I'm just back from a chain of water-testing laboratories. They titrate all day from glass burettes on tall stands, refill them by hand and misread the scale. They want a hand-operated digital burette that screws on the reagent bottle. It draws up 10 ml, gives it off drop by drop and shows the volume delivered. We would sell 3,000 a year, each as a set with its bottle.

- The bottle is the standard 1,000 ml glass one: 101 mm across, 225 mm high, GL45 neck with a 45 x 4 thread and a 30 mm bore.
- One filling gives 10 ml. The display counts in 0.01 ml, and the error on 10 ml stays within 30 µl.
- The thumb moves at least 0.3 mm for each 0.01 ml, but no more than 500 mm for a full filling. It never needs more than 5 N.
- Shelves hang over the benches, so the set on its bottle may be 520 mm high at most.
- A 250 ml conical flask, 85 mm wide and 145 mm high, on a stirrer 110 mm wide and 50 mm high, must fit under the outlet.
- With an empty bottle the set mustn't fall over at 10° of tilt.
- Reagents are water, ethanol, dilute hydrochloric acid and sodium hydroxide, at 4 to 50 °C. Whatever they touch is steamed at 121 °C for 20 minutes.
- No batteries to change and no mains lead. The benches have 200 lx.
- Air bubbles must be cleared without wasting reagent.
- Label, outlet and display must each be able to face any way.
- Trainees will push with 10 N against a shut outlet. That must do no harm.
- Readings should also go to a computer.
- Works cost: 200 euros a set at most.

The designer's answer:

**Ten millilitres under a shelf**

A piston in a glass cylinder over the neck does the metering. A 17 mm bore has 227 mm², so a 45 mm stroke gives 10.2 ml. A slimmer bore of 11 mm would make each step longer, but it needs 105 mm of stroke. Those 60 mm alone would take the set from 464.5 to about 525 mm, over the shelf limit, and the rack would need still more above that.

**From 0.04 mm of piston to 0.4 mm of thumb**

With this bore, 0.01 ml is 0.044 mm of piston. Two handwheels of 27.8 mm radius drive a rack. With an 18-tooth pinion of module 0.7 directly on their shaft, one turn would move the rack 39.6 mm, and a step would be only 0.19 mm at the rim. A 9-tooth pinion would halve the travel, but its root circle is 4.55 mm, less than the 6 mm shaft. So a 17-tooth gear drives a 34-tooth gear, which carries the 18-tooth pinion. One turn now moves the rack 19.8 mm. A step is 0.39 mm at the rim, and a filling takes 2.27 turns, or 397 mm.

A ball plunger presses the rack into mesh with about 12 N, so that the piston follows the pinion both ways.

**A head that stays out of the steam**

One closed body would be simplest, but shells, display and electronics wouldn't survive 121 °C. The burette therefore splits. The wetted unit stays on the bottle, and the dry head lifts off with rack and piston. A chromed ABS ring locks the head on four lugs: turn it 50°, lift 6 mm, turn back 29° and pull. With the head off, the rack can be wound down out of mesh and pulled a little further by hand, until the piston is clear of the head's foot. It then slides sideways off the rack, so that it can be steamed too.

A wave washer presses the head's foot on the deck with 100 N, while the piston pushes back with about 50 N at most. The foot stays seated, yet the head can be turned to any angle. Below, the valve block swivels in the GL45 collar. Three lobes press 0.25 mm into the collar's sleeve and brake it.

**Reagent path**

A plain three-way tap would have to be turned at each refill. Check valves do that unasked: suction below, discharge in front, return behind. Each has a 5 mm alumina ball on an alumina seat. The two outlet springs are preloaded by 1 mm at 0.17 N/mm. On the ball's 3.54 mm contact circle, 9.8 mm², that is 0.17 bar, which keeps the tip from dribbling. The suction ball closes by its weight.

A PTFE plug with a 1 in 5 taper and a T-port chooses between spout and return. Half a turn sends bubbles and liquid back to the bottle. An O-ring under the plug's nut draws the taper in.

Block and valve bodies are ETFE, tubes and tip FEP, and the wetted O-rings FFKM. The piston is a PTFE cup on an ETFE core, and an FKM O-ring inside its skirt spreads the lips. The cylinder is borosilicate glass, 23 mm outside. At 2.5 bar its hoop stress is 0.25 x 8.5 / 2.65 = 0.8 MPa in the O-ring's groove, where the wall is thinnest.

**A thumb against a shut outlet**

A push of 10 N gives 278 N mm at the wheels. With a rigid drive that is 88 N on the rack and 3.9 bar. I want no more than 2.5 bar, so the drive gear hangs on a cross pin by a notch, held by a 26 N spring. It should slip at about 160 N mm. That is 320 / 6.3 = 51 N on the rack, or 2.2 bar. The figure includes friction and is still an estimate.

**Counting after the gears**

A magnetic disc sits on the same piece as the pinion, so play in the clutch and the first gear pair isn't counted. A coin cell would have to be changed, so a solar panel in the back feeds the circuit. It gives 42 µA at 200 lx, and the circuit takes an estimated 17 µA. A 3.5 mm socket carries the readings out.

**Room for the flask, and a wider foot**

The bottle stands on a ring of 41.5 mm radius. At 10° its centre of mass may be 41.5 / tan 10° = 235 mm high. With about 560 g of burette on an empty bottle it is an estimated 215 mm high, and the spout pulls it 3 mm sideways, which lowers the limit to 218 mm. A TPE stand of about 83 mm radius raises the limit to about 450 mm, provided that it holds the bottle.

Eight curved fins centre the bottle, but they are soft. So a rib behind each fin's tip stops it after 1.4 mm, 26 mm above the bottle's foot. The bottle can then lean about 3° in the stand. At 13° its centre of mass is 215 x tan 13° + 3 = 53 mm off the axis. That is 11 mm outside its own foot, but well inside the stand's edge. The ribs take 11 N x 11 / 26 = 4.7 N.

The outlet is 149 mm from the axis, which leaves 66 mm beside the stand. The stirrer needs 55 mm. The tip is 216 mm over the bench, and the flask on its stirrer reaches 195 mm.

**Processes at 3,000 a year**

- Valve block: milled from bar, each would start as a cylinder 61 mm across and 60 mm long, about 300 g of ETFE. The cost aim rules that out. It is moulded as a cluster of tubes, and only taper, cylinder socket, passages and port threads are machined.
- Valve bodies are moulded, and their seat sockets bored.
- ASA shells, PP shroud, acetal carrier, wheels, keys and gears are moulded, the wheels and keys hollow from the hidden side. Gear bores are cored, then drilled and reamed.
- Sleeve, collar and nuts come off unscrewing cores, so their threads lie along the pull.
- Piston, core, plug, rack and shaft are turned; the rack's teeth are cut afterwards.
- The cylinder is precision tube, ground and honed. The seats are pressed, fired and ground.

Balls, springs for the valves, O-rings, bushes, pins, clips, wave washer, plunger, display, switches, panel and socket are bought.

**Order of assembly**

1. Fit balls, springs and seats in the valves.
2. Press the cylinder with its O-ring into the block, screw on the sleeve, then snap on shroud and collar.
3. Fit the plug with its knob, then washer, O-ring, nut and cover. Screw in the valves, then add tubes and spout.
4. Build rack, piston, gears, clutch and shaft into the carrier.
5. Put pane, keys, board and carrier in the front shell. Close the rear shell round the top cap. Add window and wheels, then the ring, which wave washer, shim and circlip keep on the head's foot.
6. Lower the head and lock the ring. Screw the burette on its bottle in the stand and calibrate by weighing water.

**Check against the brief**

- GL45 bottle: met, 45 x 4 collar.
- 10 ml a filling: met, 10.2 ml.
- 0.01 ml display: to be tested. Four digits can show it, but the sensor has to resolve 0.4° of the disc. Error within 30 µl: to be tested. About 20 µl of elastic give at a reversal is estimated and has to be stored at calibration.
- Drop by drop: to be tested with each reagent at the tip's 0.7 mm jet.
- Thumb travel: met, 0.39 mm a step (at least 0.3) and 397 mm a filling (at most 500).
- Thumb force: to be tested. An estimated 85 N mm at the start is 3.1 N.
- Height: met, 464.5 mm of the 520 allowed.
- Flask and stirrer: met, with 21 mm over the flask and 11 mm beside the stirrer.
- 10° of tilt: to be tested. The stand is wide enough, and its ribs stop the bottle with about 5 N when the spout is downhill. How far the TPE gives under this load isn't known yet. It has to be worked out, and the ribs thickened if the bottle leans much further.
- Reagents and 4 to 50 °C: materials chosen for them, accuracy over the range to be tested.
- Steam: to be tested for tightness afterwards. Valves and stopcock must be loosened first, and the head can only be wiped.
- Light at 200 lx: to be tested, 42 µA against an estimated 17 µA. The panel stands upright and needs about 80 lx on its own face, so the light there has to be measured under a shelf. If it falls short, the panel must grow.
- Bubbles: missed. Those in the cylinder return to the bottle, but air in the spout has to leave through the tip, with the reagent ahead of it. The spout's tube, 3 mm in bore and 138 mm long, holds about 1 ml, and a bubble near the valve costs almost all of it. Saving it would take a second tube from the tip back to the bottle. Its path through the spout and the valve block, and a way to switch to it at the tip, have to be worked out. The model doesn't have this tube. A question for the buyer: may this reagent be lost instead?
- Facing any way: met, both swivels turn without stops.
- 10 N against a shut outlet: to be tested, because the slip torque depends on friction. It must lie between the 85 N mm of normal work and 178 N mm, which is 2.5 bar; otherwise the clutch spring has to change.
- Computer: socket provided, data link to be tested.
- 200 euros: not costed. Pieces, assembly and a share of the moulds have to be added up before release. The moulded block, one mould for both wheels, and one seat, ball and sealing ring for all three valves serve it.

Two limits lie outside the brief's reagents: hydrofluoric acid would attack the glass, and suspensions would hold the balls off their seats. The instructions must exclude both.

design.py (build123d, millimetres) builds the pieces and their assembly, and ends with product, the parts list, where each made piece names the folder of its shop programs. Its other words: bodies: what moves as one, the first standing still; joins: how the copies of a body hold; joints: a tree, each at 0 in the pose drawn; after: joints that move first; holds_by: the pair that keeps a setting, or hand, or load; flexible: thin and springy; stops: copies that meet at the end of a range; couples: gears, screws, belts and cables; followers: pushed along until they touch; springs: their two ends; cables: drawn only; order: each copy with the way it comes from, and how far; show: about six seconds of the product at work; comes_out: pulls right out; along: threaded on before the wire is fixed; bends: pressed aside as the other moves; in_place: wound, tied or threaded where it sits; yearly: how many are made in a year; spec: the ratings, loads, sizes and flows of such a product; turn: leaves its place by turning; lead: screwed in along its way; unit: two parts of one bought reducer or screw; harnesses: wires and cables with their ends, holds and runs, cut to length; fills: oil, gas, sand, potting or vacuum in a vessel, not drawn. Part 1 of 3:

FILE: design.py
"""Digital bottle-top burette, 10 ml, on a 1000 ml bottle in its stand."""
from functools import cache
from math import acos, atan2, cos, degrees, pi, radians, sin, sqrt, tan

from build123d import *


WALL, DRAFT, LAND = 2, 0.8, 2.9  # a seat as short as LAND goes without draft
SLOPE = 0.01  # draft of long flat faces
TIGHT = 0.08  # interference of press fits in plastics
CUT, KEEP = Mode.SUBTRACT, Mode.INTERSECT

# Stand and bottle
STAND_R, STAND_H, STAND_WALL, STAND_FLOOR = 82.5, 32, 7, 3
FINS, FIN_T, FIN_SWEEP, FIN_START, FIN_BLEND, FIN_GAP = 8, 3, 34, 26, 4, 0.8
BOTTLE_R, BOTTLE_H, BOTTLE_WALL, SHOULDER = 50.5, 225, 3.3, 154
GL45, GL45_PITCH, NECK_BORE, NECK_H = 45, 4, 30, 24  # GL45 neck and cap
BOTTLE_OUT = [(0, 3), (38, 0, 20), (BOTTLE_R, 0, 9), (BOTTLE_R, SHOULDER, 35), (21.5, 198, 5), (21.5, 200), (GL45 / 2, BOTTLE_H - NECK_H), (GL45 / 2, BOTTLE_H, 1.5), (0, BOTTLE_H)]
BOTTLE_IN = [(0, 7.5), (38, 4.5, 16), (BOTTLE_R - BOTTLE_WALL, 4.5, 6), (BOTTLE_R - BOTTLE_WALL, SHOULDER - 1, 32), (NECK_BORE / 2, 200, 12), (NECK_BORE / 2, BOTTLE_H + 1), (0, BOTTLE_H + 1)]
MARK_W, MARK_DEEP, MARK_ANGLE = 0.9, 0.45, -57
MARKS = [6 + k * 100e3 / (pi * (BOTTLE_R - BOTTLE_WALL) ** 2) for k in range(1, 9)]  # a tick for each 100 ml

# Heights over the bench
RIM = STAND_FLOOR + BOTTLE_H
COCK = RIM + 35  # stopcock and spout; the valve unit's heights count from here
POD = COCK + 134  # wheel shaft; the head's heights count from here

# Collar, from the bottle's rim
COLLAR_R, COLLAR_DEEP, COLLAR_ROOF, FLUTES = 25.5, 20, 2.5, 16
SWIVEL_R, SWIVEL_H, BEAD = 20, 14, 0.8

# Valve block
FOOT = RIM + COLLAR_ROOF - COCK
WAIST, LOBE_R, LOBE_PRESS = FOOT + 9.5, 6, 0.25
PLUG_D, TAPER, PLUG_HALF, TAPER_FROM, TAPER_TO, BOSS_R, PASSAGE = 12, 0.2, 15.3, -6, 10, 9, 2.5
PORT_FLOOR, PORT_END, PORT_THREAD, VALVE_M, VALVE_PITCH = 8, 26, 15, 12, 1
GLAND_D, GLAND_DEEP, GLAND_LEAD, LEAD_ANGLE = 14.4, 3.2, 1.2, 20  # for O-ring 12 x 1.5
SUCTION_Y, SUCTION_FLOOR, SUCTION_CAGE, SUCTION_THREAD, RETURN_Y, VENT_X, VENT_D = -2.25, -13.5, 2.8, 12, 12.5, 13, 2
CYLINDER_FLOOR, SOCKET_R, SOCKET_PITCH, SOCKET_TOP, DECK_UNDER, DECK_TOP, DECK_R = 8.5, 15, 1, 27.5, 15, 18, 28.5
DECK_CONE = [(SOCKET_R, DECK_UNDER - 0.8), (DECK_R, DECK_UNDER)]
DECK_SNAP = [(DECK_R, DECK_UNDER + 1.2), (DECK_R - 0.25, DECK_UNDER + 1.35), (DECK_R - 0.25, DECK_UNDER + 1.8)]  # the shroud's bead
PORTS = [*[[(0, s * y, 0) for y in (PORT_END, PORT_THREAD, PORT_FLOOR)] for s in (-1, 1)], [(0, SUCTION_Y, z) for z in (FOOT, FOOT + SUCTION_THREAD, SUCTION_FLOOR)]]  # mouth, thread's end, floor

# Pump: 17 x 45 gives 10.2 ml
BORE, STROKE, CYLINDER_D, CYLINDER_L = 17, 45, 23, 104
SOCKET_BORE = CYLINDER_D - TIGHT
SOCKET_GLAND, SOCKET_LEAD = 25.5, 1.6
GLAND_TOP = SOCKET_TOP - SOCKET_LEAD
GROOVE_D, GROOVE_AT, GROOVE_W = 22.3, GLAND_TOP - CYLINDER_FLOOR - 2.1, 2.4  # O-ring 22 x 2 seals the glass and holds it down
CYLINDER_OUTSIDE = [(GROOVE_D / 2, 0), (CYLINDER_D / 2, 1), (CYLINDER_D / 2, GROOVE_AT - 0.35), (GROOVE_D / 2, GROOVE_AT), (GROOVE_D / 2, GROOVE_AT + GROOVE_W),
                    (CYLINDER_D / 2, GROOVE_AT + GROOVE_W + 0.35), (CYLINDER_D / 2, CYLINDER_L)]
CYLINDER_INSIDE = [(BORE / 2, 0), (BORE / 2, CYLINDER_L - 1.5), (BORE / 2 + 0.35, CYLINDER_L)]
SLEEVE_R, SLEEVE_H, SLEEVE_WALL, SLEEVE_NUT, SLEEVE_AT = 14, 64, 1.4, 16.7, DECK_TOP + 1

# Piston, from its face: a PTFE cup snapped on a core, whose O-ring 12 x 2 spreads the thin skirt and its two lips
PISTON_L, SKIRT_L, PISTON_FLOOR, SKIRT_R, SKIRT_BORE, SKIRT_BEAD, BEAD_AT = 19, 11, 2.5, 8.35, 7.75, 0.4, 9.1
LIP_R, LIP_AT, LIP_W = BORE / 2 + 0.05, (5, 6.5), 0.5
CORE_R, CORE_NOSE, CORE_GROOVE, CORE_GROOVE_AT, CORE_GROOVE_W = 8.25, SKIRT_BORE - 0.05, 6.05, 4.75, 2.5
PISTON_SIDE = [(SKIRT_R - 0.3, 0), (SKIRT_R, 0.8), *[p for z in LIP_AT for p in ((SKIRT_R, z - 0.45), (LIP_R, z), (LIP_R, z + LIP_W), (SKIRT_R, z + LIP_W + 0.45))], (SKIRT_R, SKIRT_L)]
PISTON_ROOM = [(SKIRT_R - 0.25, SKIRT_L), (SKIRT_BORE - SKIRT_BEAD, BEAD_AT + 0.3), (SKIRT_BORE - SKIRT_BEAD, BEAD_AT), (SKIRT_BORE, BEAD_AT - SKIRT_BEAD), (SKIRT_BORE, PISTON_FLOOR)]
CORE_SIDE = [(CORE_NOSE - 0.5, PISTON_FLOOR), (CORE_NOSE, PISTON_FLOOR + 1), (CORE_NOSE, BEAD_AT - 0.35), (CORE_NOSE - 0.5, BEAD_AT + 0.15), (CORE_NOSE - 0.5, SKIRT_L + 0.3),
             (CORE_R, SKIRT_L + 0.3), (CORE_R, PISTON_L)]
RACK_D, RACK_NECK, RACK_FOOT, RACK_CHAMFER, RACK_LEAD, RACK_FLAT = 7.94, 4.7, 3, 0.3, 0.8, 0.8
T_SLOT, T_NECK, NECK_LOW, NECK_HIGH = 8.4, 4.8, RACK_FOOT + TIGHT / 2, 2 * RACK_FOOT + 0.54  # the rack's foot is a push fit, without end play

# Check valves, from their noses
NOSE_D, SEAL_T = 10.6, 1.55  # O-ring 7 x 2 under the nose, as squeezed when the flange seats on the block
FLANGE_D, FLANGE_T, VALVE_HEX = 16, 2, 11  # one 11 mm socket fits all three valves
OUTLET_FLANGE_T = 4  # these two flanges reach into the shroud's bores and lock it
SEAT_D, SEAT_H, SEAT_BORE, SEAT_CONE = 8, 2.5, 3, 0.7
SEAT_RIM = [((SEAT_D + TIGHT) / 2 - lead, z) for lead, z in ((0.15, 0), (0, 0.35), (0, SEAT_H - 0.35), (0.15, SEAT_H))]
BALL_D, BALL_GUIDE, BALL_STOP, SPRING_POCKET, SPRING_SEAT, FLUTE_END = 5, 5.4, 6.5, 4.3, 14, 16
SPRING_D, SPRING_WIRE, SPRING_COILS, SPRING_PRELOAD, FLUTE = 3.9, 0.3, 10, 1, (7.4, 2.4)
NOSE = PORT_FLOOR + SEAL_T
BALL_AT = SEAT_H - SEAT_CONE - SEAT_BORE / 2 + BALL_D / sqrt(2)  # over the seat's back, in its 90 degree cone
SPRING_AT = BALL_AT + sqrt((BALL_D / 2) ** 2 - (SPRING_D / 2 - SPRING_WIRE) ** 2)
BALL_LIFT = BALL_STOP - BALL_AT - sqrt(BALL_D**2 - SPRING_POCKET**2) / 2
SHANK = PORT_THREAD - NOSE + 1.5 * VALVE_PITCH  # where the outlet valves' threads begin
SUCTION_BALL = SEAT_H - BALL_AT
SUCTION_LIFT = SUCTION_BALL + SEAL_T + SUCTION_CAGE - sqrt(BALL_D**2 - FLUTE[1] ** 2) / 2 - 0.03
SUCTION_L, SUCTION_FLANGE, UNION_M, UNION_FROM, UNION_AT, UNION_L = 33.5, SUCTION_FLOOR - SEAL_T - FOOT, 10, 23.2, 24, 12
SUCTION_SHANK = SUCTION_FLANGE - SUCTION_THREAD + 1.5 * VALVE_PITCH
OUTLET_FLANGE, RELIEF, DISCHARGE_L, RETURN_L = PORT_END - NOSE, 1.5 * VALVE_PITCH, 30, 24.5
SUCTION_TUBE, RETURN_TUBE, SPOUT_TUBE = (6, 1, 210, 30), (4, 0.75, 70, 45), (5, 1)  # diameter, wall, length, slant of the end
TUBE_GRIP, TUBE_WEDGE, RETURN_CORED, RETURN_PORT = 12, 0.3, -7, RETURN_Y + 0.5
PASSAGES = [(PASSAGE, (0, -PORT_FLOOR, 0), (0, PORT_FLOOR, 0)), (PASSAGE, (0, 0, CYLINDER_FLOOR), (0, 0, SUCTION_FLOOR + SUCTION_CAGE - 1)),
            (PASSAGE, (0, RETURN_PORT, RETURN_CORED - 5), (0, RETURN_PORT, -4)), (VENT_D, (VENT_X, 0, FOOT), (VENT_X, 0, WAIST + 2))]  # the last lets air into the bottle

# Ring: it is captive on the head's foot, and locks on four lugs of the block by a bayonet of two steps
RING_R, RING_AT, RING_H, RING_GAP = 33.3, 18.2, 12, 0.3
RING_LIP, RING_BORE, TRACK_R, LUG_R, LUG_W, LUG_T, LUGS, LUG_AT = 2.2, 30.7, DECK_R + 0.2, 30.5, 9, 2, 4, 45
LOCK_TURN, LOCK_STEP, LOCK_BACK, DETENT, RAMP_L, CATCH_AT, CATCH_W = 50, 6, 29, 0.3, 6, 42, 10.4  # turn to the stop, lift, turn back, pull off
LEDGE = SOCKET_TOP - LUG_T - RING_AT
FOOT_R, FOOT_BORE = 20, 17.2
WAVE_D, WAVE_BORE, WAVE_T, WAVE_H, WAVE_TRAVEL = 51.6, 43.5, 0.6, 2.4, 0.6  # its 100 N press the foot on the deck at every angle
SHIM_D, SHIM_T, CIRCLIP_GROOVE, CIRCLIP_T = 50, 1, 37.5, 1.75  # DIN 988 and DIN 471 for 40
WAVE_AT = COCK + RING_AT + RING_H - RING_LIP - WAVE_H
CIRCLIP_AT = WAVE_AT - SHIM_T - CIRCLIP_T

# Shroud and stopcock
BODY_R, BOSS_BORE, COVER_BORE = 31, 20, 27
SPOUT_BOSS, KNOB_BOSS, REAR_BOSS = 41, 34.5, 32
SHROUD_LOW, SHROUD_TOP = FOOT + 0.5, RING_AT - 0.6
KNOB_AT, KNOB_R, KNOB_POINT, KNOB_L = KNOB_BOSS + 1, 14, 20, 16.5
KNOB_HUB, KNOB_RIB, STOP_FROM, STOP_END = 13, 3.6, 7.7, 31.5
STEM_D, STEM_END, STEM_FLATS, STEM_AF, STEM_PIN, STEM_PIN_L = 9, 37, 25, 6.5, 28.5, 12
COCK_M, COCK_END, COCK_NUT_L, COCK_WINGS = 8, 30.3, 11.2, 22
WASHER_D, WASHER_T, WASHER_HOLE, COCK_RING = 16, 1.2, (STEM_AF + 0.2, COCK_M + 0.2, 2), 3.5  # O-ring 8 x 4, squeezed to about 60 N
COCK_PITCH, COCK_THREAD, COCK_FLATS = 1.25, 14, 0.8 - PLUG_HALF
PLUG_SIDE = [(-COCK_END, COCK_M / 2 - 0.8), (0.8 - COCK_END, COCK_M / 2), (TAPER_FROM, COCK_M / 2), *[(x, (PLUG_D + TAPER * min(x, TAPER_TO)) / 2) for x in (TAPER_FROM, TAPER_TO, PLUG_HALF + 1)],
             (PLUG_HALF + 1, STEM_D / 2), (STEM_END - 0.5, STEM_D / 2), (STEM_END, STEM_D / 2 - 0.5)]

# Spout, from the cylinder's axis
REACH, BEND_R, DROP = 149, 21, 26
SPOUT_M, SPOUT_PITCH, SPIGOT_END, SPIGOT_BORE, SPOUT_KEY, SPOUT_FLANGE = 20, 1, 48.5, 16.4, (3, 4), (9.3, 3)  # the shroud carries and keys the spout
TUBE_FROM, SUPPORT_FROM = NOSE + DISCHARGE_L - TUBE_GRIP, NOSE + DISCHARGE_L + 0.5
NUT_AT, NUT_END, CONE_END, PEG_AT, PEG_L, CAP_TOP, CAP_L, TETHER_AT, TETHER_SLOT = SPOUT_BOSS + 0.7, 60, 126, 116, 7, -7.5, 23, 94, 28
TIP_L, TIP_STRAIGHT, TIP_D = 21, 11, 1.7
TIP_JET, TIP_JET_L = 0.7, 4

# Head
HEAD_TOP, DOME_R, TOP_CAP_R, TOP_CAP_T = 67.5, 200, 13, 2.6
HEAD_FOOT, FOOT_END = COCK + RING_AT + RING_H + RING_GAP - POD, COCK + DECK_TOP - POD
POD_Y, POD_R, POD_END_R, POD_HALF = -17, 29.5, 27.8, 33
BACK_Y, BACK_HALF, BACK_ROUND, BACK_TAPER = 34, 23.5, -39, 20
WINDOW_Y, WINDOW_LOW, WINDOW_HIGH, WINDOW_T, STEP_TOP, STEP_R = -6, -101.7, -54, 1.7, -94, 27.5
WINDOW_PEGS, PEG_D = [(x, z) for x in (-28.3, 28.3) for z in (-98.5, -58)], 1.8
DISPLAY_TILT, BEZEL, VIEW_W, VIEW_H = 18, 24, 48.5, 17.5
PANE, PANE_T = (53, 21.5, 2), 1.5
KEY_X, KEY_Z, KEY_W, KEY_H, KEY_EAR, KEY_PLAY, SWITCH_TRAVEL = 17.5, -19, 14, 9.6, 1.4, 0.4, 0.25
KEY_TRAVEL = KEY_PLAY + SWITCH_TRAVEL
WHEEL_GAP, WHEEL_L, WHEEL_KNOB = 0.8, 20.7, 33.7
PANEL_W, PANEL_H, PANEL_T, PANEL_Z, SOCKET_Z = 36, 76, 2, 11, -42
PILOT, CUP_FLOOR_T = 2.2, 2.5
SHELL_SCREWS, SHELL_JOINT = [(x, z) for x in (-17, 17) for z in (-45, 55.5)], -11
CARRIER_SCREWS, CARRIER_JOINT = [(x, z) for x in (-20.5, 20.5) for z in (-35, 35)], -8

# Gearing
MODULE, DRIVE_TEETH, GEAR_TEETH, PINION_TEETH, RACK_GAPS, BACKLASH = 0.7, 17, 34, 18, 26, 0.06
GEAR_FROM, GEAR_W, PINION_W, HUB_D, AXLE_D, PIN_D, PIN_L = 4.5, 5, 7.5, 9.6, 4, 2, 10
PIN_HOLE = PIN_D - 0.02
SHAFT_D, SHAFT_HALF, WHEEL_BORE, KNURL_L = 5.97, 64, 5.5, 12
SHAFT_TIP = WHEEL_BORE + TIGHT
SHAFT_END = [(SHAFT_HALF - KNURL_L - 2, SHAFT_D / 2), (SHAFT_HALF - KNURL_L - 1, SHAFT_TIP / 2), (SHAFT_HALF - 0.4, SHAFT_TIP / 2), (SHAFT_HALF, SHAFT_TIP / 2 - 0.4)]
CHEEK_LEFT, CHEEK_RIGHT, CHEEK_T, PLATE_FRONT, PLATE_BACK, BUSH_BORE, BUSH_D, BELL_LOW, GUIDE_TOP = -23, 13, 3, 4.5, 7, 6, 8, -30, -8
AXLE_L, AXLE_CHAMFER, AXLE_BORE, GEAR_BORE = CHEEK_RIGHT - CHEEK_LEFT + 2 * CHEEK_T, 0.3, AXLE_D + 0.03, BUSH_BORE + 0.03
BELL_R, GUIDE_R = CYLINDER_D / 2 + 1.5, RACK_D / 2 + 0.15  # the bell stays clear of the glass
DISC_D, DISC_BORE, DISC_T, DISC_X = 24, 7.7, 4, -11
PLUNGER_M, PLUNGER_L, PLUNGER_BALL, PLUNGER_STROKE, PLUNGER_OUT, PLUNGER_BOSS = 6, 14, 3.5, 1, 0.3, 16  # its 12 N keep the rack in mesh without backlash
PITCH_LINE = MODULE + RACK_FLAT - RACK_D / 2
PINION_Y = PITCH_LINE - MODULE * PINION_TEETH / 2
PINION_Z = sqrt((MODULE * (DRIVE_TEETH + GEAR_TEETH) / 2) ** 2 - (PINION_Y - POD_Y) ** 2)
CHEEK_HOLES = [(BUSH_D, POD_Y, 0), (AXLE_D - 0.03, PINION_Y, PINION_Z)]
MESH = degrees(atan2(PINION_Z, PINION_Y - POD_Y))
RACK_LOW = COCK + CYLINDER_FLOOR + PISTON_L - 2 * RACK_FOOT
RACK_L = POD + HEAD_TOP - TOP_CAP_T - STROKE - RACK_LOW
RACK_TOP_GAP = POD + PINION_Z + pi * MODULE - RACK_LOW
RACK_FLAT_FROM = RACK_TOP_GAP - RACK_GAPS * pi * MODULE
RACK_RATIO = radians(MODULE * PINION_TEETH / 2)
WHEEL_TURN = STROKE / RACK_RATIO * GEAR_TEETH / DRIVE_TEETH

# Overload clutch: 26 N hold the drive gear's notch on the cross pin up to about 0.16 N m, which is 50 N on the piston or 2.2 bar
PIN_AT, NOTCH_SLOPE, CLUTCH_LIFT, HUB_END = CHEEK_RIGHT - 2.2, 30, 0.6, -10
CLUTCH_FACE = PIN_AT - PIN_D / 2 + CLUTCH_LIFT
CLIP_AT, CLIP_T, CLIP_GROOVE, CLIP_GROOVE_W = CHEEK_LEFT + 1.2, 0.7, 5, 0.8
CLUTCH_SHIM, CLUTCH_SHIM_D = 0.5, 12
CLUTCH_AT = CLIP_AT + CLIP_T + CLUTCH_SHIM
CLUTCH_D, CLUTCH_WIRE, CLUTCH_COILS, CLUTCH_PRELOAD, CLUTCH_L = 8.8, 1.2, 4, 2.5, HUB_END - CLUTCH_AT

# Readout, as seen from the front
BOARD_Y, BOARD_T, BOARD_HALF, BOARD_LOW, BOARD_HIGH = -27.4, 1.6, 24, -23, 21
BOARD_SCREWS, BOARD_HOLE, LEAD_HOLE, PLUG_AT = [(-7, -12), (7, -12)], 2.4, 1.1, (20, 11)
SWITCHES, SWITCH_H = [(-KEY_X, KEY_Z + 0.7), (KEY_X, KEY_Z + 0.7)], 5
KEY_BACK = BOARD_Y - SWITCH_H - KEY_PLAY
KEY_STOP = KEY_BACK - KEY_EAR
SWITCH_PINS = [(x, y) for x in (-3.25, 3.25) for y in (-2.25, 2.25)]
LCD_W, LCD_H, LCD_T, LCD_ROWS = 52, 22, 2.8, (-3.7, 16.3)
LCD_FACE = BEZEL - PANE_T - 0.3
LCD_PINS = [((i - 2.5) * 2.54, z) for z in LCD_ROWS for i in range(6)]
SOCKET_TAGS = [(-2.8, 3.6), (2.8, 3.6), (0, -5.4)]
DISPLAY = Plane((0, POD_Y, 0), (1, 0, 0), (0, -cos(radians(DISPLAY_TILT)), sin(radians(DISPLAY_TILT))))


def outline(*points, plane=Plane.XZ):
    """A closed sketch through (u, v), or (u, v, corner radius)."""
    with BuildSketch(plane) as sketch:
        Polygon(*[p[:2] for p in points], align=None)
        for u, v, *radius in points:
            if radius:
                fillet(sketch.vertices().sort_by_distance((u, v, 0))[0], radius[0])
    return sketch.sketch


def rod(d, start, end, draft=0.0):
    """A round post or bore from start to end, which widens by the draft."""
    way = Vector(end) - Vector(start)
    plane = Plane(start, z_dir=way)
    if draft:
        return Solid.make_cone(d / 2, d / 2 + way.length * tan(radians(draft)), way.length, plane)
    return Solid.make_cylinder(d / 2, way.length, plane)


def block(x, y, z):
    """A box between pairs of limits."""
    return Solid.make_box(*(abs(b - a) for a, b in (x, y, z)), Plane((min(x), min(y), min(z))))


def across(y):
    """The sketch plane at y, seen from the front."""
    return Plane.XZ.offset(-y)


def polar(r, angle):
    return r * cos(radians(angle)), r * sin(radians(angle))


def flutes(count, r, depth, d, low, high, lean):
    """Finger grooves round a grip of radius r, deeper toward high."""
    return [rod(d, (*polar(r - depth + d / 2, a), low), (*polar(r - depth + d / 2 - lean, a), high)) for a in (360 * (i + 0.5) / count for i in range(count))]


def tube_socket(d, floor, mouth):
    """A self-holding taper in which a soft tube's end wedges."""
    return rod(d - TUBE_WEDGE, floor, mouth, 1.1)


def gear_outline(teeth, phase, plane, backlash=BACKLASH):
    """Involute teeth of 20 degrees; one points along phase."""
    pitch = MODULE * teeth / 2
    base, root, tip = pitch * cos(radians(20)), pitch - 1.25 * MODULE, pitch + MODULE
    involute = lambda r: tan(acos(base / r)) - acos(base / r)
    half = lambda r: degrees((pi * MODULE / 2 - backlash) / (2 * pitch) + involute(pitch) - involute(max(r, base)))
    with BuildSketch(plane) as gear:
        with BuildSketch(mode=Mode.PRIVATE) as tooth:
            with BuildLine():
                flank = ThreePointArc(*[polar(r, half(r)) for r in (base, pitch, tip)])
                Polyline(flank @ 0, polar(root - 0.3, half(base)), (root - 0.3, 0))
                Line(flank @ 1, (tip, 0))
                mirror(about=Plane.XZ)
            make_face()
        Circle(root)
        with PolarLocations(0, teeth, phase):
            add(tooth.sketch)
    return gear.sketch


def make_stand():
    inside = STAND_R - STAND_WALL
    path = Edge.make_three_point_arc(polar(inside + 2, 0), polar(59, -11), polar(BOTTLE_R + FIN_T / 2 - 0.1, -FIN_SWEEP))
    with BuildPart() as fin:
        with BuildSketch() as plan:
            SlotArc(Edge.make_circle(inside + 2.4, start_angle=-10, end_angle=6), 4)
            SlotArc(path, FIN_T + 0.4)
            fillet(plan.vertices().sort_by_distance((inside, -1, 0))[:2], FIN_BLEND)  # the root blends into the rim
        extrude(amount=STAND_H + 8, taper=0.6)
        split(bisect_by=Plane((inside, 0, STAND_H - 1), z_dir=(0.1, 0.08, 1)), keep=Keep.BOTTOM)  # it rises toward the bottle
        fillet(fin.faces().sort_by(Axis.Z)[-1].edges(), 0.9)
        start, end = BOTTLE_R + FIN_T + FIN_GAP, inside + 2.5
        with BuildSketch():  # a rib behind the fin's tip stops the bottle when it leans
            with Locations(Rot(0, 0, 2 - FIN_SWEEP) * Pos((start + end) / 2, 0)):
                Rectangle(end - start, FIN_T + 0.4)
        extrude(amount=STAND_H - 3, taper=0.6)
    with BuildPart() as stand:
        with BuildSketch():
            Circle(inside + 1)
            with PolarLocations(0, FINS, FIN_START):
                SlotArc(path, FIN_T + 4, mode=CUT)  # slits in the floor let the fins flex
        extrude(amount=STAND_FLOOR)
        revolve(outline((inside - 0.5, 0), (STAND_R + 0.4, 0, 1), (STAND_R - 0.4, STAND_H, 3), (inside + 0.2, STAND_H, 2)), Axis.Z)
        with PolarLocations(0, FINS, FIN_START):
            add(fin.part)
    return stand.part


def make_bottle():
    with BuildPart() as bottle:
        revolve(outline(*BOTTLE_OUT), Axis.Z)
        revolve(outline(*BOTTLE_IN), Axis.Z, mode=CUT)
        add([block((BOTTLE_R - MARK_DEEP, BOTTLE_R), (-10, 10), (z - MARK_W / 2, z + MARK_W / 2)).rotate(Axis.Z, MARK_ANGLE) for z in MARKS], mode=CUT)
    return bottle.part


def make_collar():
    low, catch = -COLLAR_DEEP, COLLAR_ROOF + 2.6
    with BuildPart() as collar:
        revolve(outline((GL45 / 2 + 0.8, low), (COLLAR_R + 0.9, low), (COLLAR_R + 0.8, low + 2.5, 1), (COLLAR_R + 0.2, low + 3), (COLLAR_R - 0.1, COLLAR_ROOF, 1),
                        (SWIVEL_R + WALL, COLLAR_ROOF), (SWIVEL_R + WALL - 0.2, SWIVEL_H), (SWIVEL_R + 0.5, SWIVEL_H), (SWIVEL_R, SWIVEL_H - 0.8), (SWIVEL_R, catch + 3),
                        (SWIVEL_R - BEAD, catch + 1), (SWIVEL_R - BEAD, catch + 0.4), (SWIVEL_R, catch), (SWIVEL_R, COLLAR_ROOF), (16.5, COLLAR_ROOF), (16.5, 0),
                        (GL45 / 2, 0), (GL45 / 2, low + 0.8)), Axis.Z)  # GL45 cap; its roof seals on the rim, its bead holds the block
        add(flutes(FLUTES, COLLAR_R, 0.9, 20, low + 3.2, COLLAR_ROOF + 1, 0.3), mode=CUT)
    return collar.part


def make_valve_block(machined=True):
    lip, gland, seat = SWIVEL_R - 0.2, GLAND_TOP - 2.7, FOOT_R + 0.15
    with BuildPart() as body:
        revolve(outline((0, CYLINDER_FLOOR - 3.3), (SOCKET_R, CYLINDER_FLOOR - 2), *DECK_CONE, *DECK_SNAP, (DECK_R, DECK_TOP), (DECK_R, SOCKET_TOP), (DECK_R - 2, SOCKET_TOP), (DECK_R - 2.2, DECK_TOP),
                        (SOCKET_R, DECK_TOP), (SOCKET_R, SOCKET_TOP - 0.6), (SOCKET_R - 0.5, SOCKET_TOP), (0, SOCKET_TOP)), Axis.Z)
        revolve(outline((seat, DECK_TOP), (seat + 1.8, DECK_TOP), (seat + 1.6, DECK_TOP + LAND), (seat + 0.6, DECK_TOP + LAND), (seat, DECK_TOP + 1.9)), Axis.Z)  # centres the head's foot
        with BuildSketch(Plane.XY.offset(SOCKET_TOP)):  # bayonet lugs
            with PolarLocations(LUG_R, LUGS, LUG_AT):
                Rectangle(6, LUG_W)
            Circle(LUG_R, mode=KEEP)
        extrude(amount=-LUG_T)
        revolve(outline((0, FOOT), (lip - 0.8, FOOT), (lip, FOOT + 1.2), (lip, FOOT + 2.5), (0, FOOT + 3.8)), Axis.Z)  # snaps under the collar's bead
        with BuildPart():  # three lobes spring the collar's sleeve out of round, which brakes the swivel
            with BuildSketch(Plane.XY.offset(WAIST - 2)):
                Circle(lip)
                with PolarLocations(SWIVEL_R + LOBE_PRESS - LOBE_R, 3):
                    Circle(LOBE_R)
            extrude(amount=4)
            revolve(outline((0, WAIST - 2), (lip - 0.2, WAIST - 1), (lip + 0.6, WAIST - 0.1), (lip + 0.6, WAIST + 0.9), (0, WAIST + 2)), Axis.Z, mode=KEEP)
        for s in (-1, 1):
            add(rod(2 * BOSS_R - 0.6 + s, (s * PLUG_HALF, 0, 0), (0, 0, 0), 1))
        add(rod(2 * BOSS_R + 0.4, (0, -PORT_END, 0), (0, PORT_END, 0)))
        add([rod(2 * BOSS_R - 0.6, (0, SUCTION_Y, FOOT), (0, SUCTION_Y, SUCTION_FLOOR + 2)), rod(12, (0, SUCTION_Y, FOOT), (0, SUCTION_Y, -2))])
        add(rod(7.6, (0, RETURN_Y, FOOT), (0, RETURN_Y, -2)))
        add(block((-1.5, 1.5), (0, RETURN_Y), (FOOT, -2)))
        revolve(outline((0, CYLINDER_FLOOR), (SOCKET_BORE / 2 - 0.4, CYLINDER_FLOOR), (SOCKET_BORE / 2 - 0.15, gland), (SOCKET_GLAND / 2, gland),
                        (SOCKET_GLAND / 2, GLAND_TOP), (SOCKET_GLAND / 2 + SOCKET_LEAD * tan(radians(LEAD_ANGLE)), SOCKET_TOP), (0, SOCKET_TOP)), Axis.Z, mode=CUT)
        add(rod(PLUG_D - TAPER * PLUG_HALF - (0 if machined else 0.3), (-PLUG_HALF, 0, 0), (PLUG_HALF, 0, 0), degrees(atan2(TAPER, 2))), mode=CUT)  # taper 1 in 5, bored after moulding
        add(rod(PLUG_D + TAPER * TAPER_FROM + 0.2, (TAPER_FROM, 0, 0), (-PLUG_HALF, 0, 0), DRAFT), mode=CUT)
        add([rod(VALVE_M - VALVE_PITCH, floor, mouth) for mouth, _, floor in PORTS], mode=CUT)
        add([rod(GLAND_D, (0, PORT_END - deep, 0), (0, PORT_END, 0), lead) for deep, lead in ((GLAND_DEEP, 0), (GLAND_LEAD, LEAD_ANGLE))], mode=CUT)
        add(rod(BALL_GUIDE, (0, SUCTION_Y, SUCTION_FLOOR), (0, SUCTION_Y, SUCTION_FLOOR + SUCTION_CAGE), -DRAFT), mode=CUT)
        with BuildSketch(Plane.XY.offset(SUCTION_FLOOR)):  # a flute leads past the suction ball
            with Locations((0, SUCTION_Y)):
                SlotOverall(*FLUTE, rotation=90)
        extrude(amount=SUCTION_CAGE + 2, taper=DRAFT, mode=CUT)
        add([tube_socket(RETURN_TUBE[0], (0, RETURN_Y, FOOT + TUBE_GRIP), (0, RETURN_Y, FOOT)), rod(PASSAGE, (0, RETURN_PORT, FOOT), (0, RETURN_PORT, RETURN_CORED))], mode=CUT)
        if machined:
            add(rod(SOCKET_BORE, (0, 0, CYLINDER_FLOOR), (0, 0, SOCKET_TOP)), mode=CUT)
            add([rod(VALVE_M, mouth, end) for mouth, end, _ in PORTS], mode=CUT)
            for hole in PASSAGES:
                add(rod(*hole), mode=CUT)
    return body.part


def shroud_room():
    low, inside, mouth = SHROUD_LOW, DECK_R - 0.05, SWIVEL_R + WALL + 0.5
    with BuildPart() as room:
        revolve(outline((0, low), (mouth, low), (mouth, low + WALL), (inside - 2.7, low + WALL), (inside - 0.7, low + 4.3), (inside - 0.28, DECK_UNDER - 1),
                        (inside, DECK_UNDER - 0.2), (inside, DECK_UNDER + 1.2), *DECK_SNAP[1:], (DECK_R + 0.1, SHROUD_TOP), (0, SHROUD_TOP)).rotate(Axis.Z, 45), Axis.Z)
    return room.part


def make_shroud():
    low, top = SHROUD_LOW, SHROUD_TOP
    bosses = [((0, -1), SPOUT_BOSS, 23.8), ((1, 0), KNOB_BOSS, 25), ((0, 1), REAR_BOSS, 24)]
    with BuildPart() as shroud:
        revolve(outline((0, low), (BODY_R - 3.5, low), (BODY_R, low + 3.5, 3), (BODY_R, top), (0, top)).rotate(Axis.Z, 45), Axis.Z)
        for (x, y), end, d in bosses:
            add(rod(d, (x * end, y * end, 0), (x * 20, y * 20, 0), 3))
            root = shroud.edges(Select.LAST).filter_by(GeomType.BSPLINE).filter_by(lambda e: e.center().X * x + e.center().Y * y > 20)
            fillet(root, min(4, end - BODY_R - 0.2))
        add(rod(SPOUT_M, (0, -SPOUT_BOSS, 0), (0, -SPIGOT_END, 0)))
        for (x, y), d in (((0, -1), SPIGOT_BORE - 0.2), ((1, 0), BOSS_BORE), ((0, 1), BOSS_BORE), ((-1, 0), COVER_BORE)):  # the last lets two fingers reach the cock nut
            add(rod(d, (x * 22, y * 22, 0), (x * SPIGOT_END, y * SPIGOT_END, 0), 0.52), mode=CUT)
        add(block((-SPOUT_KEY[0] / 2, SPOUT_KEY[0] / 2), (-SPIGOT_END, SPOUT_KEY[1] - SPIGOT_END), (-SPOUT_M, SPOUT_M)), mode=CUT)
        for s in (-1, 1):  # these ribs stop the knob both ways
            add(block((22, STOP_END), (s * STOP_FROM, s * (BOSS_BORE / 2 + 0.5)), (-1.5 * KNOB_RIB, -KNOB_RIB / 2)))
        add(shroud_room(), mode=CUT)
        with BuildPart():  # ribs carry the block's deck
            with BuildSketch(Plane.XY.offset(low + 1.9)):
                with PolarLocations(DECK_R - 1.3, 4, 45):
                    Rectangle(3.6, 2.2)
            extrude(amount=DECK_UNDER - low - 1.9, taper=0.5)
            revolve(outline(*DECK_CONE, (DECK_R, top), (SOCKET_R, top)), Axis.Z, mode=CUT)
    return shroud.part


def ring_windows():
    """Openings in the ring's lip, hidden under the head, through which the ledges are moulded."""
    with BuildPart() as windows:
        for turn, width, off, floor in ((0, LUG_W + RAMP_L, RAMP_L / 2, LEDGE - 1), (CATCH_AT, CATCH_W, 0, LEDGE - LOCK_STEP)):
            with BuildSketch(Plane.XY.offset(floor)):
                with PolarLocations(TRACK_R, LUGS, turn), Locations((0, off)):
                    Rectangle(8, width)
            extrude(amount=RING_H - floor, taper=-1)
        revolve(outline((TRACK_R + 0.12, 0), (RING_BORE + 0.15, 0), (RING_BORE + 0.4, RING_H), (TRACK_R, RING_H)), Axis.Z, mode=KEEP)
    return windows.part


def make_ring():
    under, half = RING_H - RING_LIP, LUG_W / 2
    collar = under - WAVE_H + WAVE_TRAVEL  # pilots the wave washer, and stops the head from tilting onto the glass
    with BuildPart() as track:
        extrude(outline((-half - 0.5, LEDGE - WALL), (half + RAMP_L, LEDGE - WALL), (half + RAMP_L, LEDGE - 0.7), (half + 1.8, LEDGE + DETENT), (half + 1.3, LEDGE + DETENT), (half, LEDGE),
                        (-half - 0.5, LEDGE), plane=Plane.YZ), RING_R, dir=(1, 0, 0))  # ramp, detent and seat of a lug
        add(block((FOOT_R, RING_R), (-CATCH_W / 2, CATCH_W / 2), (0, LEDGE - LOCK_STEP)).rotate(Axis.Z, CATCH_AT))  # catches the lug after the first step
        with BuildSketch(Plane.XY.offset(under)):  # a stop at each end of the turn
            for turn, s in ((0, -1), (LOCK_TURN, 1)):
                with Locations(Rot(0, 0, turn) * Pos(TRACK_R, s * (half + 0.8))):
                    Rectangle(8, 1.6)
        extrude(amount=-under, taper=0.52)
        revolve(outline((TRACK_R + 0.12, 0), (RING_BORE + 1, 0), (RING_BORE + 1, RING_H), (TRACK_R, RING_H)), Axis.Z, mode=KEEP)
    with BuildPart() as ring:
        revolve(outline((RING_BORE + 0.1, 0), (RING_R + 0.05, 0), (RING_R - 0.1, RING_H, 1), (FOOT_R + 0.25, RING_H), (FOOT_R + 0.2, collar), (WAVE_BORE / 2 - 0.2, collar),
                        (WAVE_BORE / 2 - 0.15, under), (RING_BORE, under)), Axis.Z)
        add(ring_windows(), mode=CUT)
        with PolarLocations(0, LUGS):
            add(track.part)
    return ring.part


def make_cylinder():
    with BuildPart() as cylinder:
        revolve(outline(*CYLINDER_OUTSIDE, *CYLINDER_INSIDE[::-1]), Axis.Z)
    return cylinder.part


def make_guard_sleeve():
    step, lean, inside = SOCKET_TOP - SLEEVE_AT, 0.5, CYLINDER_D / 2 + 0.2
    with BuildPart() as sleeve:
        revolve(outline((SOCKET_R, 0), (SLEEVE_NUT, 0), (SLEEVE_NUT - 0.15, step + 1.4), (SLEEVE_R + 0.1, step + 2.5), (inside + lean + SLEEVE_WALL, SLEEVE_H), (inside + lean, SLEEVE_H),
                        (inside, step - SOCKET_LEAD), (SOCKET_GLAND / 2 - 0.1, step - SOCKET_LEAD), (SOCKET_GLAND / 2 + 0.3, step), (SOCKET_R, step)), Axis.Z)  # screws on the block; its nose shuts the cylinder's O-ring in
    return sleeve.part


def make_plug():
    with BuildPart() as plug:
        revolve(outline((-COCK_END, 0), *PLUG_SIDE, (STEM_END, 0), plane=Plane.XY), Axis.X)
        for s in (-1, 1):
            add([block(span, (s * STEM_AF / 2, s * STEM_D), (-STEM_D, STEM_D)) for span in ((STEM_FLATS, STEM_END), (-COCK_END, COCK_FLATS))], mode=CUT)  # for knob and washer
        add(rod(PASSAGE, (0, 0, -PLUG_D), (0, 0, PLUG_D)), mode=CUT)  # T-port: suction to cylinder, and a branch to one outlet
        add(rod(PASSAGE, (0, 0, 0), (0, -PLUG_D, 0)), mode=CUT)
        add(rod(PIN_HOLE, (STEM_PIN, 0, -STEM_D), (STEM_PIN, 0, STEM_D)), mode=CUT)
    return plug.part


def make_knob(drilled=True):
    hub, seat, pin = (x - KNOB_AT for x in (STEM_FLATS, STEM_END - LAND, STEM_PIN))
    with BuildPart() as knob:
        for inset, mode in ((0, Mode.ADD), (WALL, CUT)):
            r, point = KNOB_R + 0.3 - inset, KNOB_POINT * (1 - inset / KNOB_R) + 1
            touch = degrees(acos(r / point))
            with BuildSketch():  # a drop whose point shows the open outlet
                Circle(r)
                add(outline((0, 0), polar(r, 180 - touch), (-point, 0, 3.5), polar(r, 180 + touch), plane=Plane.XY))
            extrude(amount=KNOB_L - inset, dir=(0, 0, 1), taper=2, mode=mode)
            if not inset:
                fillet(knob.edges().group_by(Axis.Z)[-1], 1.3)
        add(rod(KNOB_HUB - 0.7, (0, 0, hub), (0, 0, KNOB_L - 1), DRAFT).rotate(Axis.Z, 180))
        for count, width, end in ((4, 1.2, STOP_END + 0.8), (1, KNOB_RIB, STOP_END - 4.5)):  # four ribs run in the shroud's bore, and one meets its stops
            length = KNOB_AT + KNOB_L - 1 - end
            with BuildSketch(Plane.XY.offset(end - KNOB_AT)):
                with PolarLocations(BOSS_BORE / 2 - 2.4, count, 180):
                    Rectangle(4.2, width)
                Circle(BOSS_BORE / 2 - 0.3, mode=KEEP)
            extrude(amount=length, taper=-0.6)
        with BuildSketch(Plane.XY.offset(seat)) as socket:
            Circle(STEM_D / 2 - TIGHT / 2)
            Rectangle(STEM_AF - TIGHT, STEM_D, mode=KEEP)
        extrude(amount=LAND, mode=CUT)
        extrude(socket.sketch, hub - seat, taper=-DRAFT, mode=CUT)
        add(rod(STEM_AF - 1, (0, 0, KNOB_L - WALL), (0, 0, seat), DRAFT), mode=CUT)
        if drilled:
            add(rod(PIN_HOLE, (0, -KNOB_HUB, pin), (0, KNOB_HUB, pin)), mode=CUT)
    return knob.part


def make_cock_washer():
    with BuildPart() as washer:
        with BuildSketch():
            Circle(WASHER_D / 2)
            RectangleRounded(*WASHER_HOLE, mode=CUT)  # turns with the plug, so that nothing drags the nut
        extrude(amount=WASHER_T)
    return washer.part


def make_cock_nut():
    with BuildPart() as nut:
        with BuildSketch():
            SlotOverall(COCK_WINGS, 2.8)  # wings for the fingers
        extrude(amount=COCK_NUT_L, taper=DRAFT)
        add([rod(COCK_M + 2 * WALL, (0, 0, 0), (0, 0, COCK_NUT_L), -DRAFT), rod(WASHER_D, (0, 0, 0), (0, 0, WALL), -DRAFT)])
        add(rod(COCK_M, (0, 0, 0), (0, 0, COCK_NUT_L)), mode=CUT)
    return nut.part


def make_cock_cover():
    r = COVER_BORE / 2 + 0.1
    with BuildPart() as cover:  # where the shroud curves away, fingers get behind its rim and its barb springs out behind the wall
        revolve(outline((0, 2.4), (r + 1.2, 2, 1.2), (r + 1.3, 0), (r, 0), (r, -6.1), (r + 0.4, -6.5), (r - 0.5, -8), (r - 1.4, -8), (r - 1.6, 0.7), (0, 0.7)), Axis.Z)
    return cover.part


def ball_cage():
    """An outlet valve's room: seat, ball guide, spring pocket, and two flutes that lead the liquid past them."""
    with BuildPart() as cage:
        revolve(outline((0, 0), (SEAT_D / 2, 0), (SEAT_D / 2, SEAT_H), (BALL_GUIDE / 2, SEAT_H), (BALL_GUIDE / 2, BALL_STOP), (SPRING_POCKET / 2, BALL_STOP),
                        (SPRING_POCKET / 2, SPRING_SEAT), (0, SPRING_SEAT)), Axis.Z)
        with BuildSketch():
            SlotOverall(*FLUTE)
        extrude(amount=FLUTE_END, taper=DRAFT)
    return cage.part


def valve_shank(shank, flange, thick):
    """The outline of nose, thread, relief and flange."""
    return [(NOSE_D / 2, 0), (NOSE_D / 2, shank - 0.7), (VALVE_M / 2, shank), (VALVE_M / 2, flange - RELIEF), (NOSE_D / 2, flange - RELIEF + 0.7), (NOSE_D / 2, flange),
            (FLANGE_D / 2, flange), (FLANGE_D / 2, flange + thick - 0.2)]


def hexagon(start, end):
    with BuildPart() as drive:
        with BuildSketch(Plane.XY.offset(start)):
            RegularPolygon(VALVE_HEX / 2 - 0.05, 6, major_radius=False, rotation=30)
        extrude(amount=end - start)
    return drive.part


def make_discharge_valve():
    with BuildPart() as valve:
        revolve(outline((0, 0), *valve_shank(SHANK, OUTLET_FLANGE, OUTLET_FLANGE_T), (0, OUTLET_FLANGE + OUTLET_FLANGE_T)), Axis.Z)
        add(hexagon(OUTLET_FLANGE + 1, DISCHARGE_L))
        add(ball_cage(), mode=CUT)
        add(rod(SPOUT_TUBE[0] - 2 * SPOUT_TUBE[1], (0, 0, FLUTE_END), (0, 0, DISCHARGE_L)), mode=CUT)
        add(tube_socket(SPOUT_TUBE[0], (0, 0, DISCHARGE_L - TUBE_GRIP), (0, 0, DISCHARGE_L)), mode=CUT)  # the support's bend keeps the tube in
    return valve.part


def make_return_valve():
    r = BOSS_BORE / 2 - 0.15
    with BuildPart() as valve:
        revolve(outline((0, 0), (NOSE_D / 2, 0), (NOSE_D / 2, SEAT_H + 0.6), (4.5, SEAT_H + 1), (4.5, SHANK - 0.7), (VALVE_M / 2, SHANK), (VALVE_M / 2, OUTLET_FLANGE),
                        (r, OUTLET_FLANGE), (r, OUTLET_FLANGE + OUTLET_FLANGE_T - 0.2), (0, OUTLET_FLANGE + OUTLET_FLANGE_T)), Axis.Z)
        add(hexagon(OUTLET_FLANGE + 1, RETURN_L))
        add([ball_cage(), rod(6, (0, 0, FLUTE_END + 2.5), (0, 0, RETURN_L), DRAFT)], mode=CUT)
        add(rod(2.2, (-VALVE_M, 0, SEAT_H + 2.3), (VALVE_M, 0, SEAT_H + 2.3)), mode=CUT)  # out to the groove over the return passage
    return valve.part


def make_suction_valve():
    with BuildPart() as valve:
        revolve(outline((SEAT_D / 2, 0), *valve_shank(SUCTION_SHANK, SUCTION_FLANGE, FLANGE_T), (UNION_M / 2, SUCTION_FLANGE + FLANGE_T), (UNION_M / 2, SUCTION_L - 4),
                        (4.4, SUCTION_L - 3.6), (3.8, SUCTION_L), (0, SUCTION_L), (0, SEAT_H), (SEAT_D / 2, SEAT_H)), Axis.Z)
        add(hexagon(SUCTION_FLANGE + 1, UNION_FROM))
        add(rod(4.6, (0, 0, SUCTION_L - TUBE_GRIP), (0, 0, 0), 1.3), mode=CUT)
        add(rod(SUCTION_TUBE[0] - TIGHT, (0, 0, SUCTION_L - TUBE_GRIP), (0, 0, SUCTION_L)), mode=CUT)
    return valve.part


def make_union_nut():
    end = SUCTION_L - UNION_AT
    with BuildPart() as nut:
        revolve(outline((UNION_M / 2, 0), (7.3, 0), (7.1, end - 2), (5.5, UNION_L), (3.2, UNION_L), (3.2, end + 1.3), (3.56, end + 1.2), (4.16, end - 2.4), (UNION_M / 2, end - 2.8)), Axis.Z)  # a last turn closes the valve's lip on the tube; the cone is drawn just touching
        add(flutes(10, 7.3, 0.6, 3, 1.5, UNION_L, 0.2), mode=CUT)
    return nut.part


def make_valve_seat(stock=0):
    rim = [(r + stock, z or -stock) for r, z in SEAT_RIM]
    with BuildPart() as seat:
        revolve(outline((SEAT_BORE / 2, -stock), *rim, (SEAT_BORE / 2 + SEAT_CONE - stock, SEAT_H), (SEAT_BORE / 2, SEAT_H - SEAT_CONE + stock)), Axis.Z)
    return seat.part


def make_tube(d, wall, length, mitre=0):
    """A tube, ring or spring along z; a mitre is cut at its far end."""
    with BuildPart() as tube:
        with BuildSketch():
            Circle(d / 2)
            Circle(d / 2 - wall, mode=CUT)
        extrude(amount=length + (d if mitre else 0))
        if mitre:
            split(bisect_by=Plane((0, 0, length), z_dir=(-sin(radians(mitre)), 0, cos(radians(mitre)))), keep=Keep.BOTTOM)
    return tube.part


def make_valve_spring():
    return make_tube(SPRING_D, SPRING_WIRE, SPRING_SEAT - SPRING_AT)


def make_clutch_spring():
    return make_tube(CLUTCH_D, CLUTCH_WIRE, CLUTCH_L)


def make_suction_tube():
    return make_tube(*SUCTION_TUBE)


def make_return_tube():
    return make_tube(*RETURN_TUBE)


def spout_run(d, start):
    """A round bar along the spout's centre line, from start to the mouth."""
    with BuildPart() as run:
        with BuildLine(Plane.YZ):
            FilletPolyline((-start, 0), (-REACH, 0), (-REACH, -DROP), radius=BEND_R)
        with BuildSketch(across(-start)):
            Circle(d / 2)
        sweep()
    return run.part


def make_spout_tube():
    with BuildPart() as tube:
        add(spout_run(SPOUT_TUBE[0], TUBE_FROM))
        add(spout_run(SPOUT_TUBE[0] - 2 * SPOUT_TUBE[1], TUBE_FROM), mode=CUT)
    return tube.part


def support_bore():
    return rod(SPOUT_TUBE[0] + 1.4, (0, -CONE_END, 0), (0, -SUPPORT_FROM, 0), 1.8)


def tether_slot():
    """The cap's tether slides in here as the cap is parked; its flattened end stays inside and runs forward along the slot."""
    with BuildPart() as slot:
        with BuildSketch(Plane.XY.offset(-3)):
            with Locations((0, -TETHER_AT)):
                SlotOverall(TETHER_SLOT, 1.5, rotation=90)
        extrude(amount=-6, taper=-1)
    return slot.part


def make_spout_support():
    room, pilot, (flange, thick), (wide, deep) = SPOUT_TUBE[0] / 2 + 0.1, SPIGOT_BORE / 2, SPOUT_FLANGE, SPOUT_KEY
    with BuildPart() as support:
        revolve(outline((0, -SUPPORT_FROM), (pilot, -SUPPORT_FROM, 0.5), (pilot + 0.08, -SPIGOT_END), (flange, -SPIGOT_END), (flange, -SPIGOT_END - thick), (8.6, -SPIGOT_END - thick),
                        (8.6, -NUT_END), (5.5, -CONE_END, 1.2), (0, -CONE_END), plane=Plane.XY), Axis.Y)
        add(block((0.05 - wide / 2, wide / 2 - 0.05), (-SPIGOT_END, deep - 0.3 - SPIGOT_END), (0.2 - flange, flange - 0.2)))  # two keys
        add(spout_run(8.8, CONE_END - 2))
        add(rod(9.8, (0, -REACH, -DROP), (0, -REACH, 4.6 - DROP)))
        add(rod(SPOUT_TUBE[0] - 2 * SLOPE * PEG_L, (0, -PEG_AT, CAP_TOP - PEG_L), (0, -PEG_AT, -4), 0.6))  # parks the tip cap
        add([support_bore(), tether_slot()], mode=CUT)
        add(spout_run(2 * room, CONE_END - 1), mode=CUT)
        with BuildSketch(Plane.YZ):  # the bend lies open to the right
            with Locations((BEND_R - REACH, -BEND_R)):
                Circle(BEND_R + room + 0.05)
                Circle(BEND_R - room - 0.05, mode=CUT)
                Rectangle(30, 30, align=(Align.MAX, Align.MIN), mode=KEEP)
        extrude(amount=6, mode=CUT)
    return support.part


def make_spout_nut():
    length, end, flange = NUT_END - NUT_AT, SPIGOT_END + 0.7 - NUT_AT, SPOUT_FLANGE[0]
    lip = SPIGOT_END + SPOUT_FLANGE[1] - NUT_AT
    with BuildPart() as nut:
        revolve(outline((SPOUT_M / 2, 0), (11.9, 0), (10.7, length, 0.8), (flange + 0.1, length), (flange - 0.55, lip + 2), (flange - 0.55, lip), (flange + 0.1, lip), (flange + 0.15, end),
                        (SPOUT_M / 2, end)), Axis.Z)  # the lip snaps over the support's flange
        add(flutes(10, 11.9, 0.3, 9, 2, length + 1, 1), mode=CUT)
    return nut.part


def make_spout_tip(drilled=True):
    r, floor = SPOUT_TUBE[0] / 2, TIP_JET_L - TIP_L
    with BuildPart() as tip:
        revolve(outline((r, 0), (r - SLOPE * TIP_STRAIGHT, -TIP_STRAIGHT, 55), (TIP_D / 2, -TIP_L), (0, -TIP_L), (0, floor), (0.55, floor), (r - SPOUT_TUBE[1], 0)), Axis.Z)
        if drilled:
            add(rod(TIP_JET, (0, 0, -TIP_L), (0, 0, floor)), mode=CUT)
    return tip.part


def make_tip_cap():
    with BuildPart() as cap:
        revolve(outline((3, 0), (5.9, 0), (5.8, -2.5), (4.6, -4.5), (2.5, -CAP_L, 0.8), (0, -CAP_L), (0, -TIP_L - 0.6), (1.2, -TIP_L - 0.6), (2.35, -PEG_L - 3), (2.44, -1)), Axis.Z)
        with BuildSketch():
            with Locations((0, 8)):
                Circle(3.3)
                Circle(0.9, mode=CUT)  # for the tether
        extrude(amount=-2.4)
    return cap.part


@cache
def tower(wall):
    """The upright of the head with its flat back, wall inside its skin."""
    r, back = BODY_R - wall, BACK_Y - wall
    lean = degrees(atan2(BACK_Y, BACK_HALF) - acos(BODY_R / sqrt(BACK_Y**2 + BACK_HALF**2)))
    half = (r - back * sin(radians(lean))) / cos(radians(lean))
    with BuildPart() as form:
        with BuildSketch(Plane.XY.offset(HEAD_FOOT + wall / 2)):
            with BuildLine():
                front = ThreePointArc(polar(r, lean), (0, -r), polar(r, 180 - lean))
                FilletPolyline(front @ 1, (-half, back), (half, back), front @ 0, radius=1.5)
            make_face()
        extrude(amount=200, dir=(0, 0, 1))
        with Locations((0, 0, HEAD_TOP - DOME_R)):
            Sphere(DOME_R - wall, rotation=(0, 90, 0), mode=KEEP)
        if not wall:
            fillet(form.faces().filter_by(GeomType.SPHERE).edges(), 0.8)
        with BuildPart(mode=CUT):  # the back ends in a round chin
            add(block((-40, 40), (0, 40), (HEAD_FOOT - 1, BACK_ROUND)))
            add(rod(2 * r, (0, 0, HEAD_FOOT - 1), (0, 0, 0)).rotate(Axis.Z, -90), mode=CUT)
            add(rod(2 * (BACK_HALF - wall), (0, BACK_Y + 1, BACK_ROUND), (0, -1, BACK_ROUND), BACK_TAPER), mode=CUT)
    return form.part

@cache
def barrel(wall):
    with BuildPart() as form:
        with BuildSketch(Plane.XY):
            with BuildLine():
                crown = ThreePointArc((-POD_HALF, POD_END_R - wall), (0, POD_R - wall), (POD_HALF, POD_END_R - wall))
                Polyline(crown @ 0, (-POD_HALF, 0), (POD_HALF, 0), crown @ 1)
            make_face()
        revolve(axis=Axis.X)
        add(block((wall - POD_HALF, POD_HALF - wall), (-40, 40), (-40, 40)), mode=KEEP)
    return form.part.moved(Location((0, POD_Y, 0)))


def storey(low, high):
    """All between two heights, with draft both ways from the parting."""
    lean = 50 * SLOPE
    return Solid.extrude(outline((-50, low + lean), (0, low), (50, low + lean), (50, high - lean), (0, high), (-50, high - lean), plane=Plane.YZ.offset(-50)).face(), (100, 0, 0))
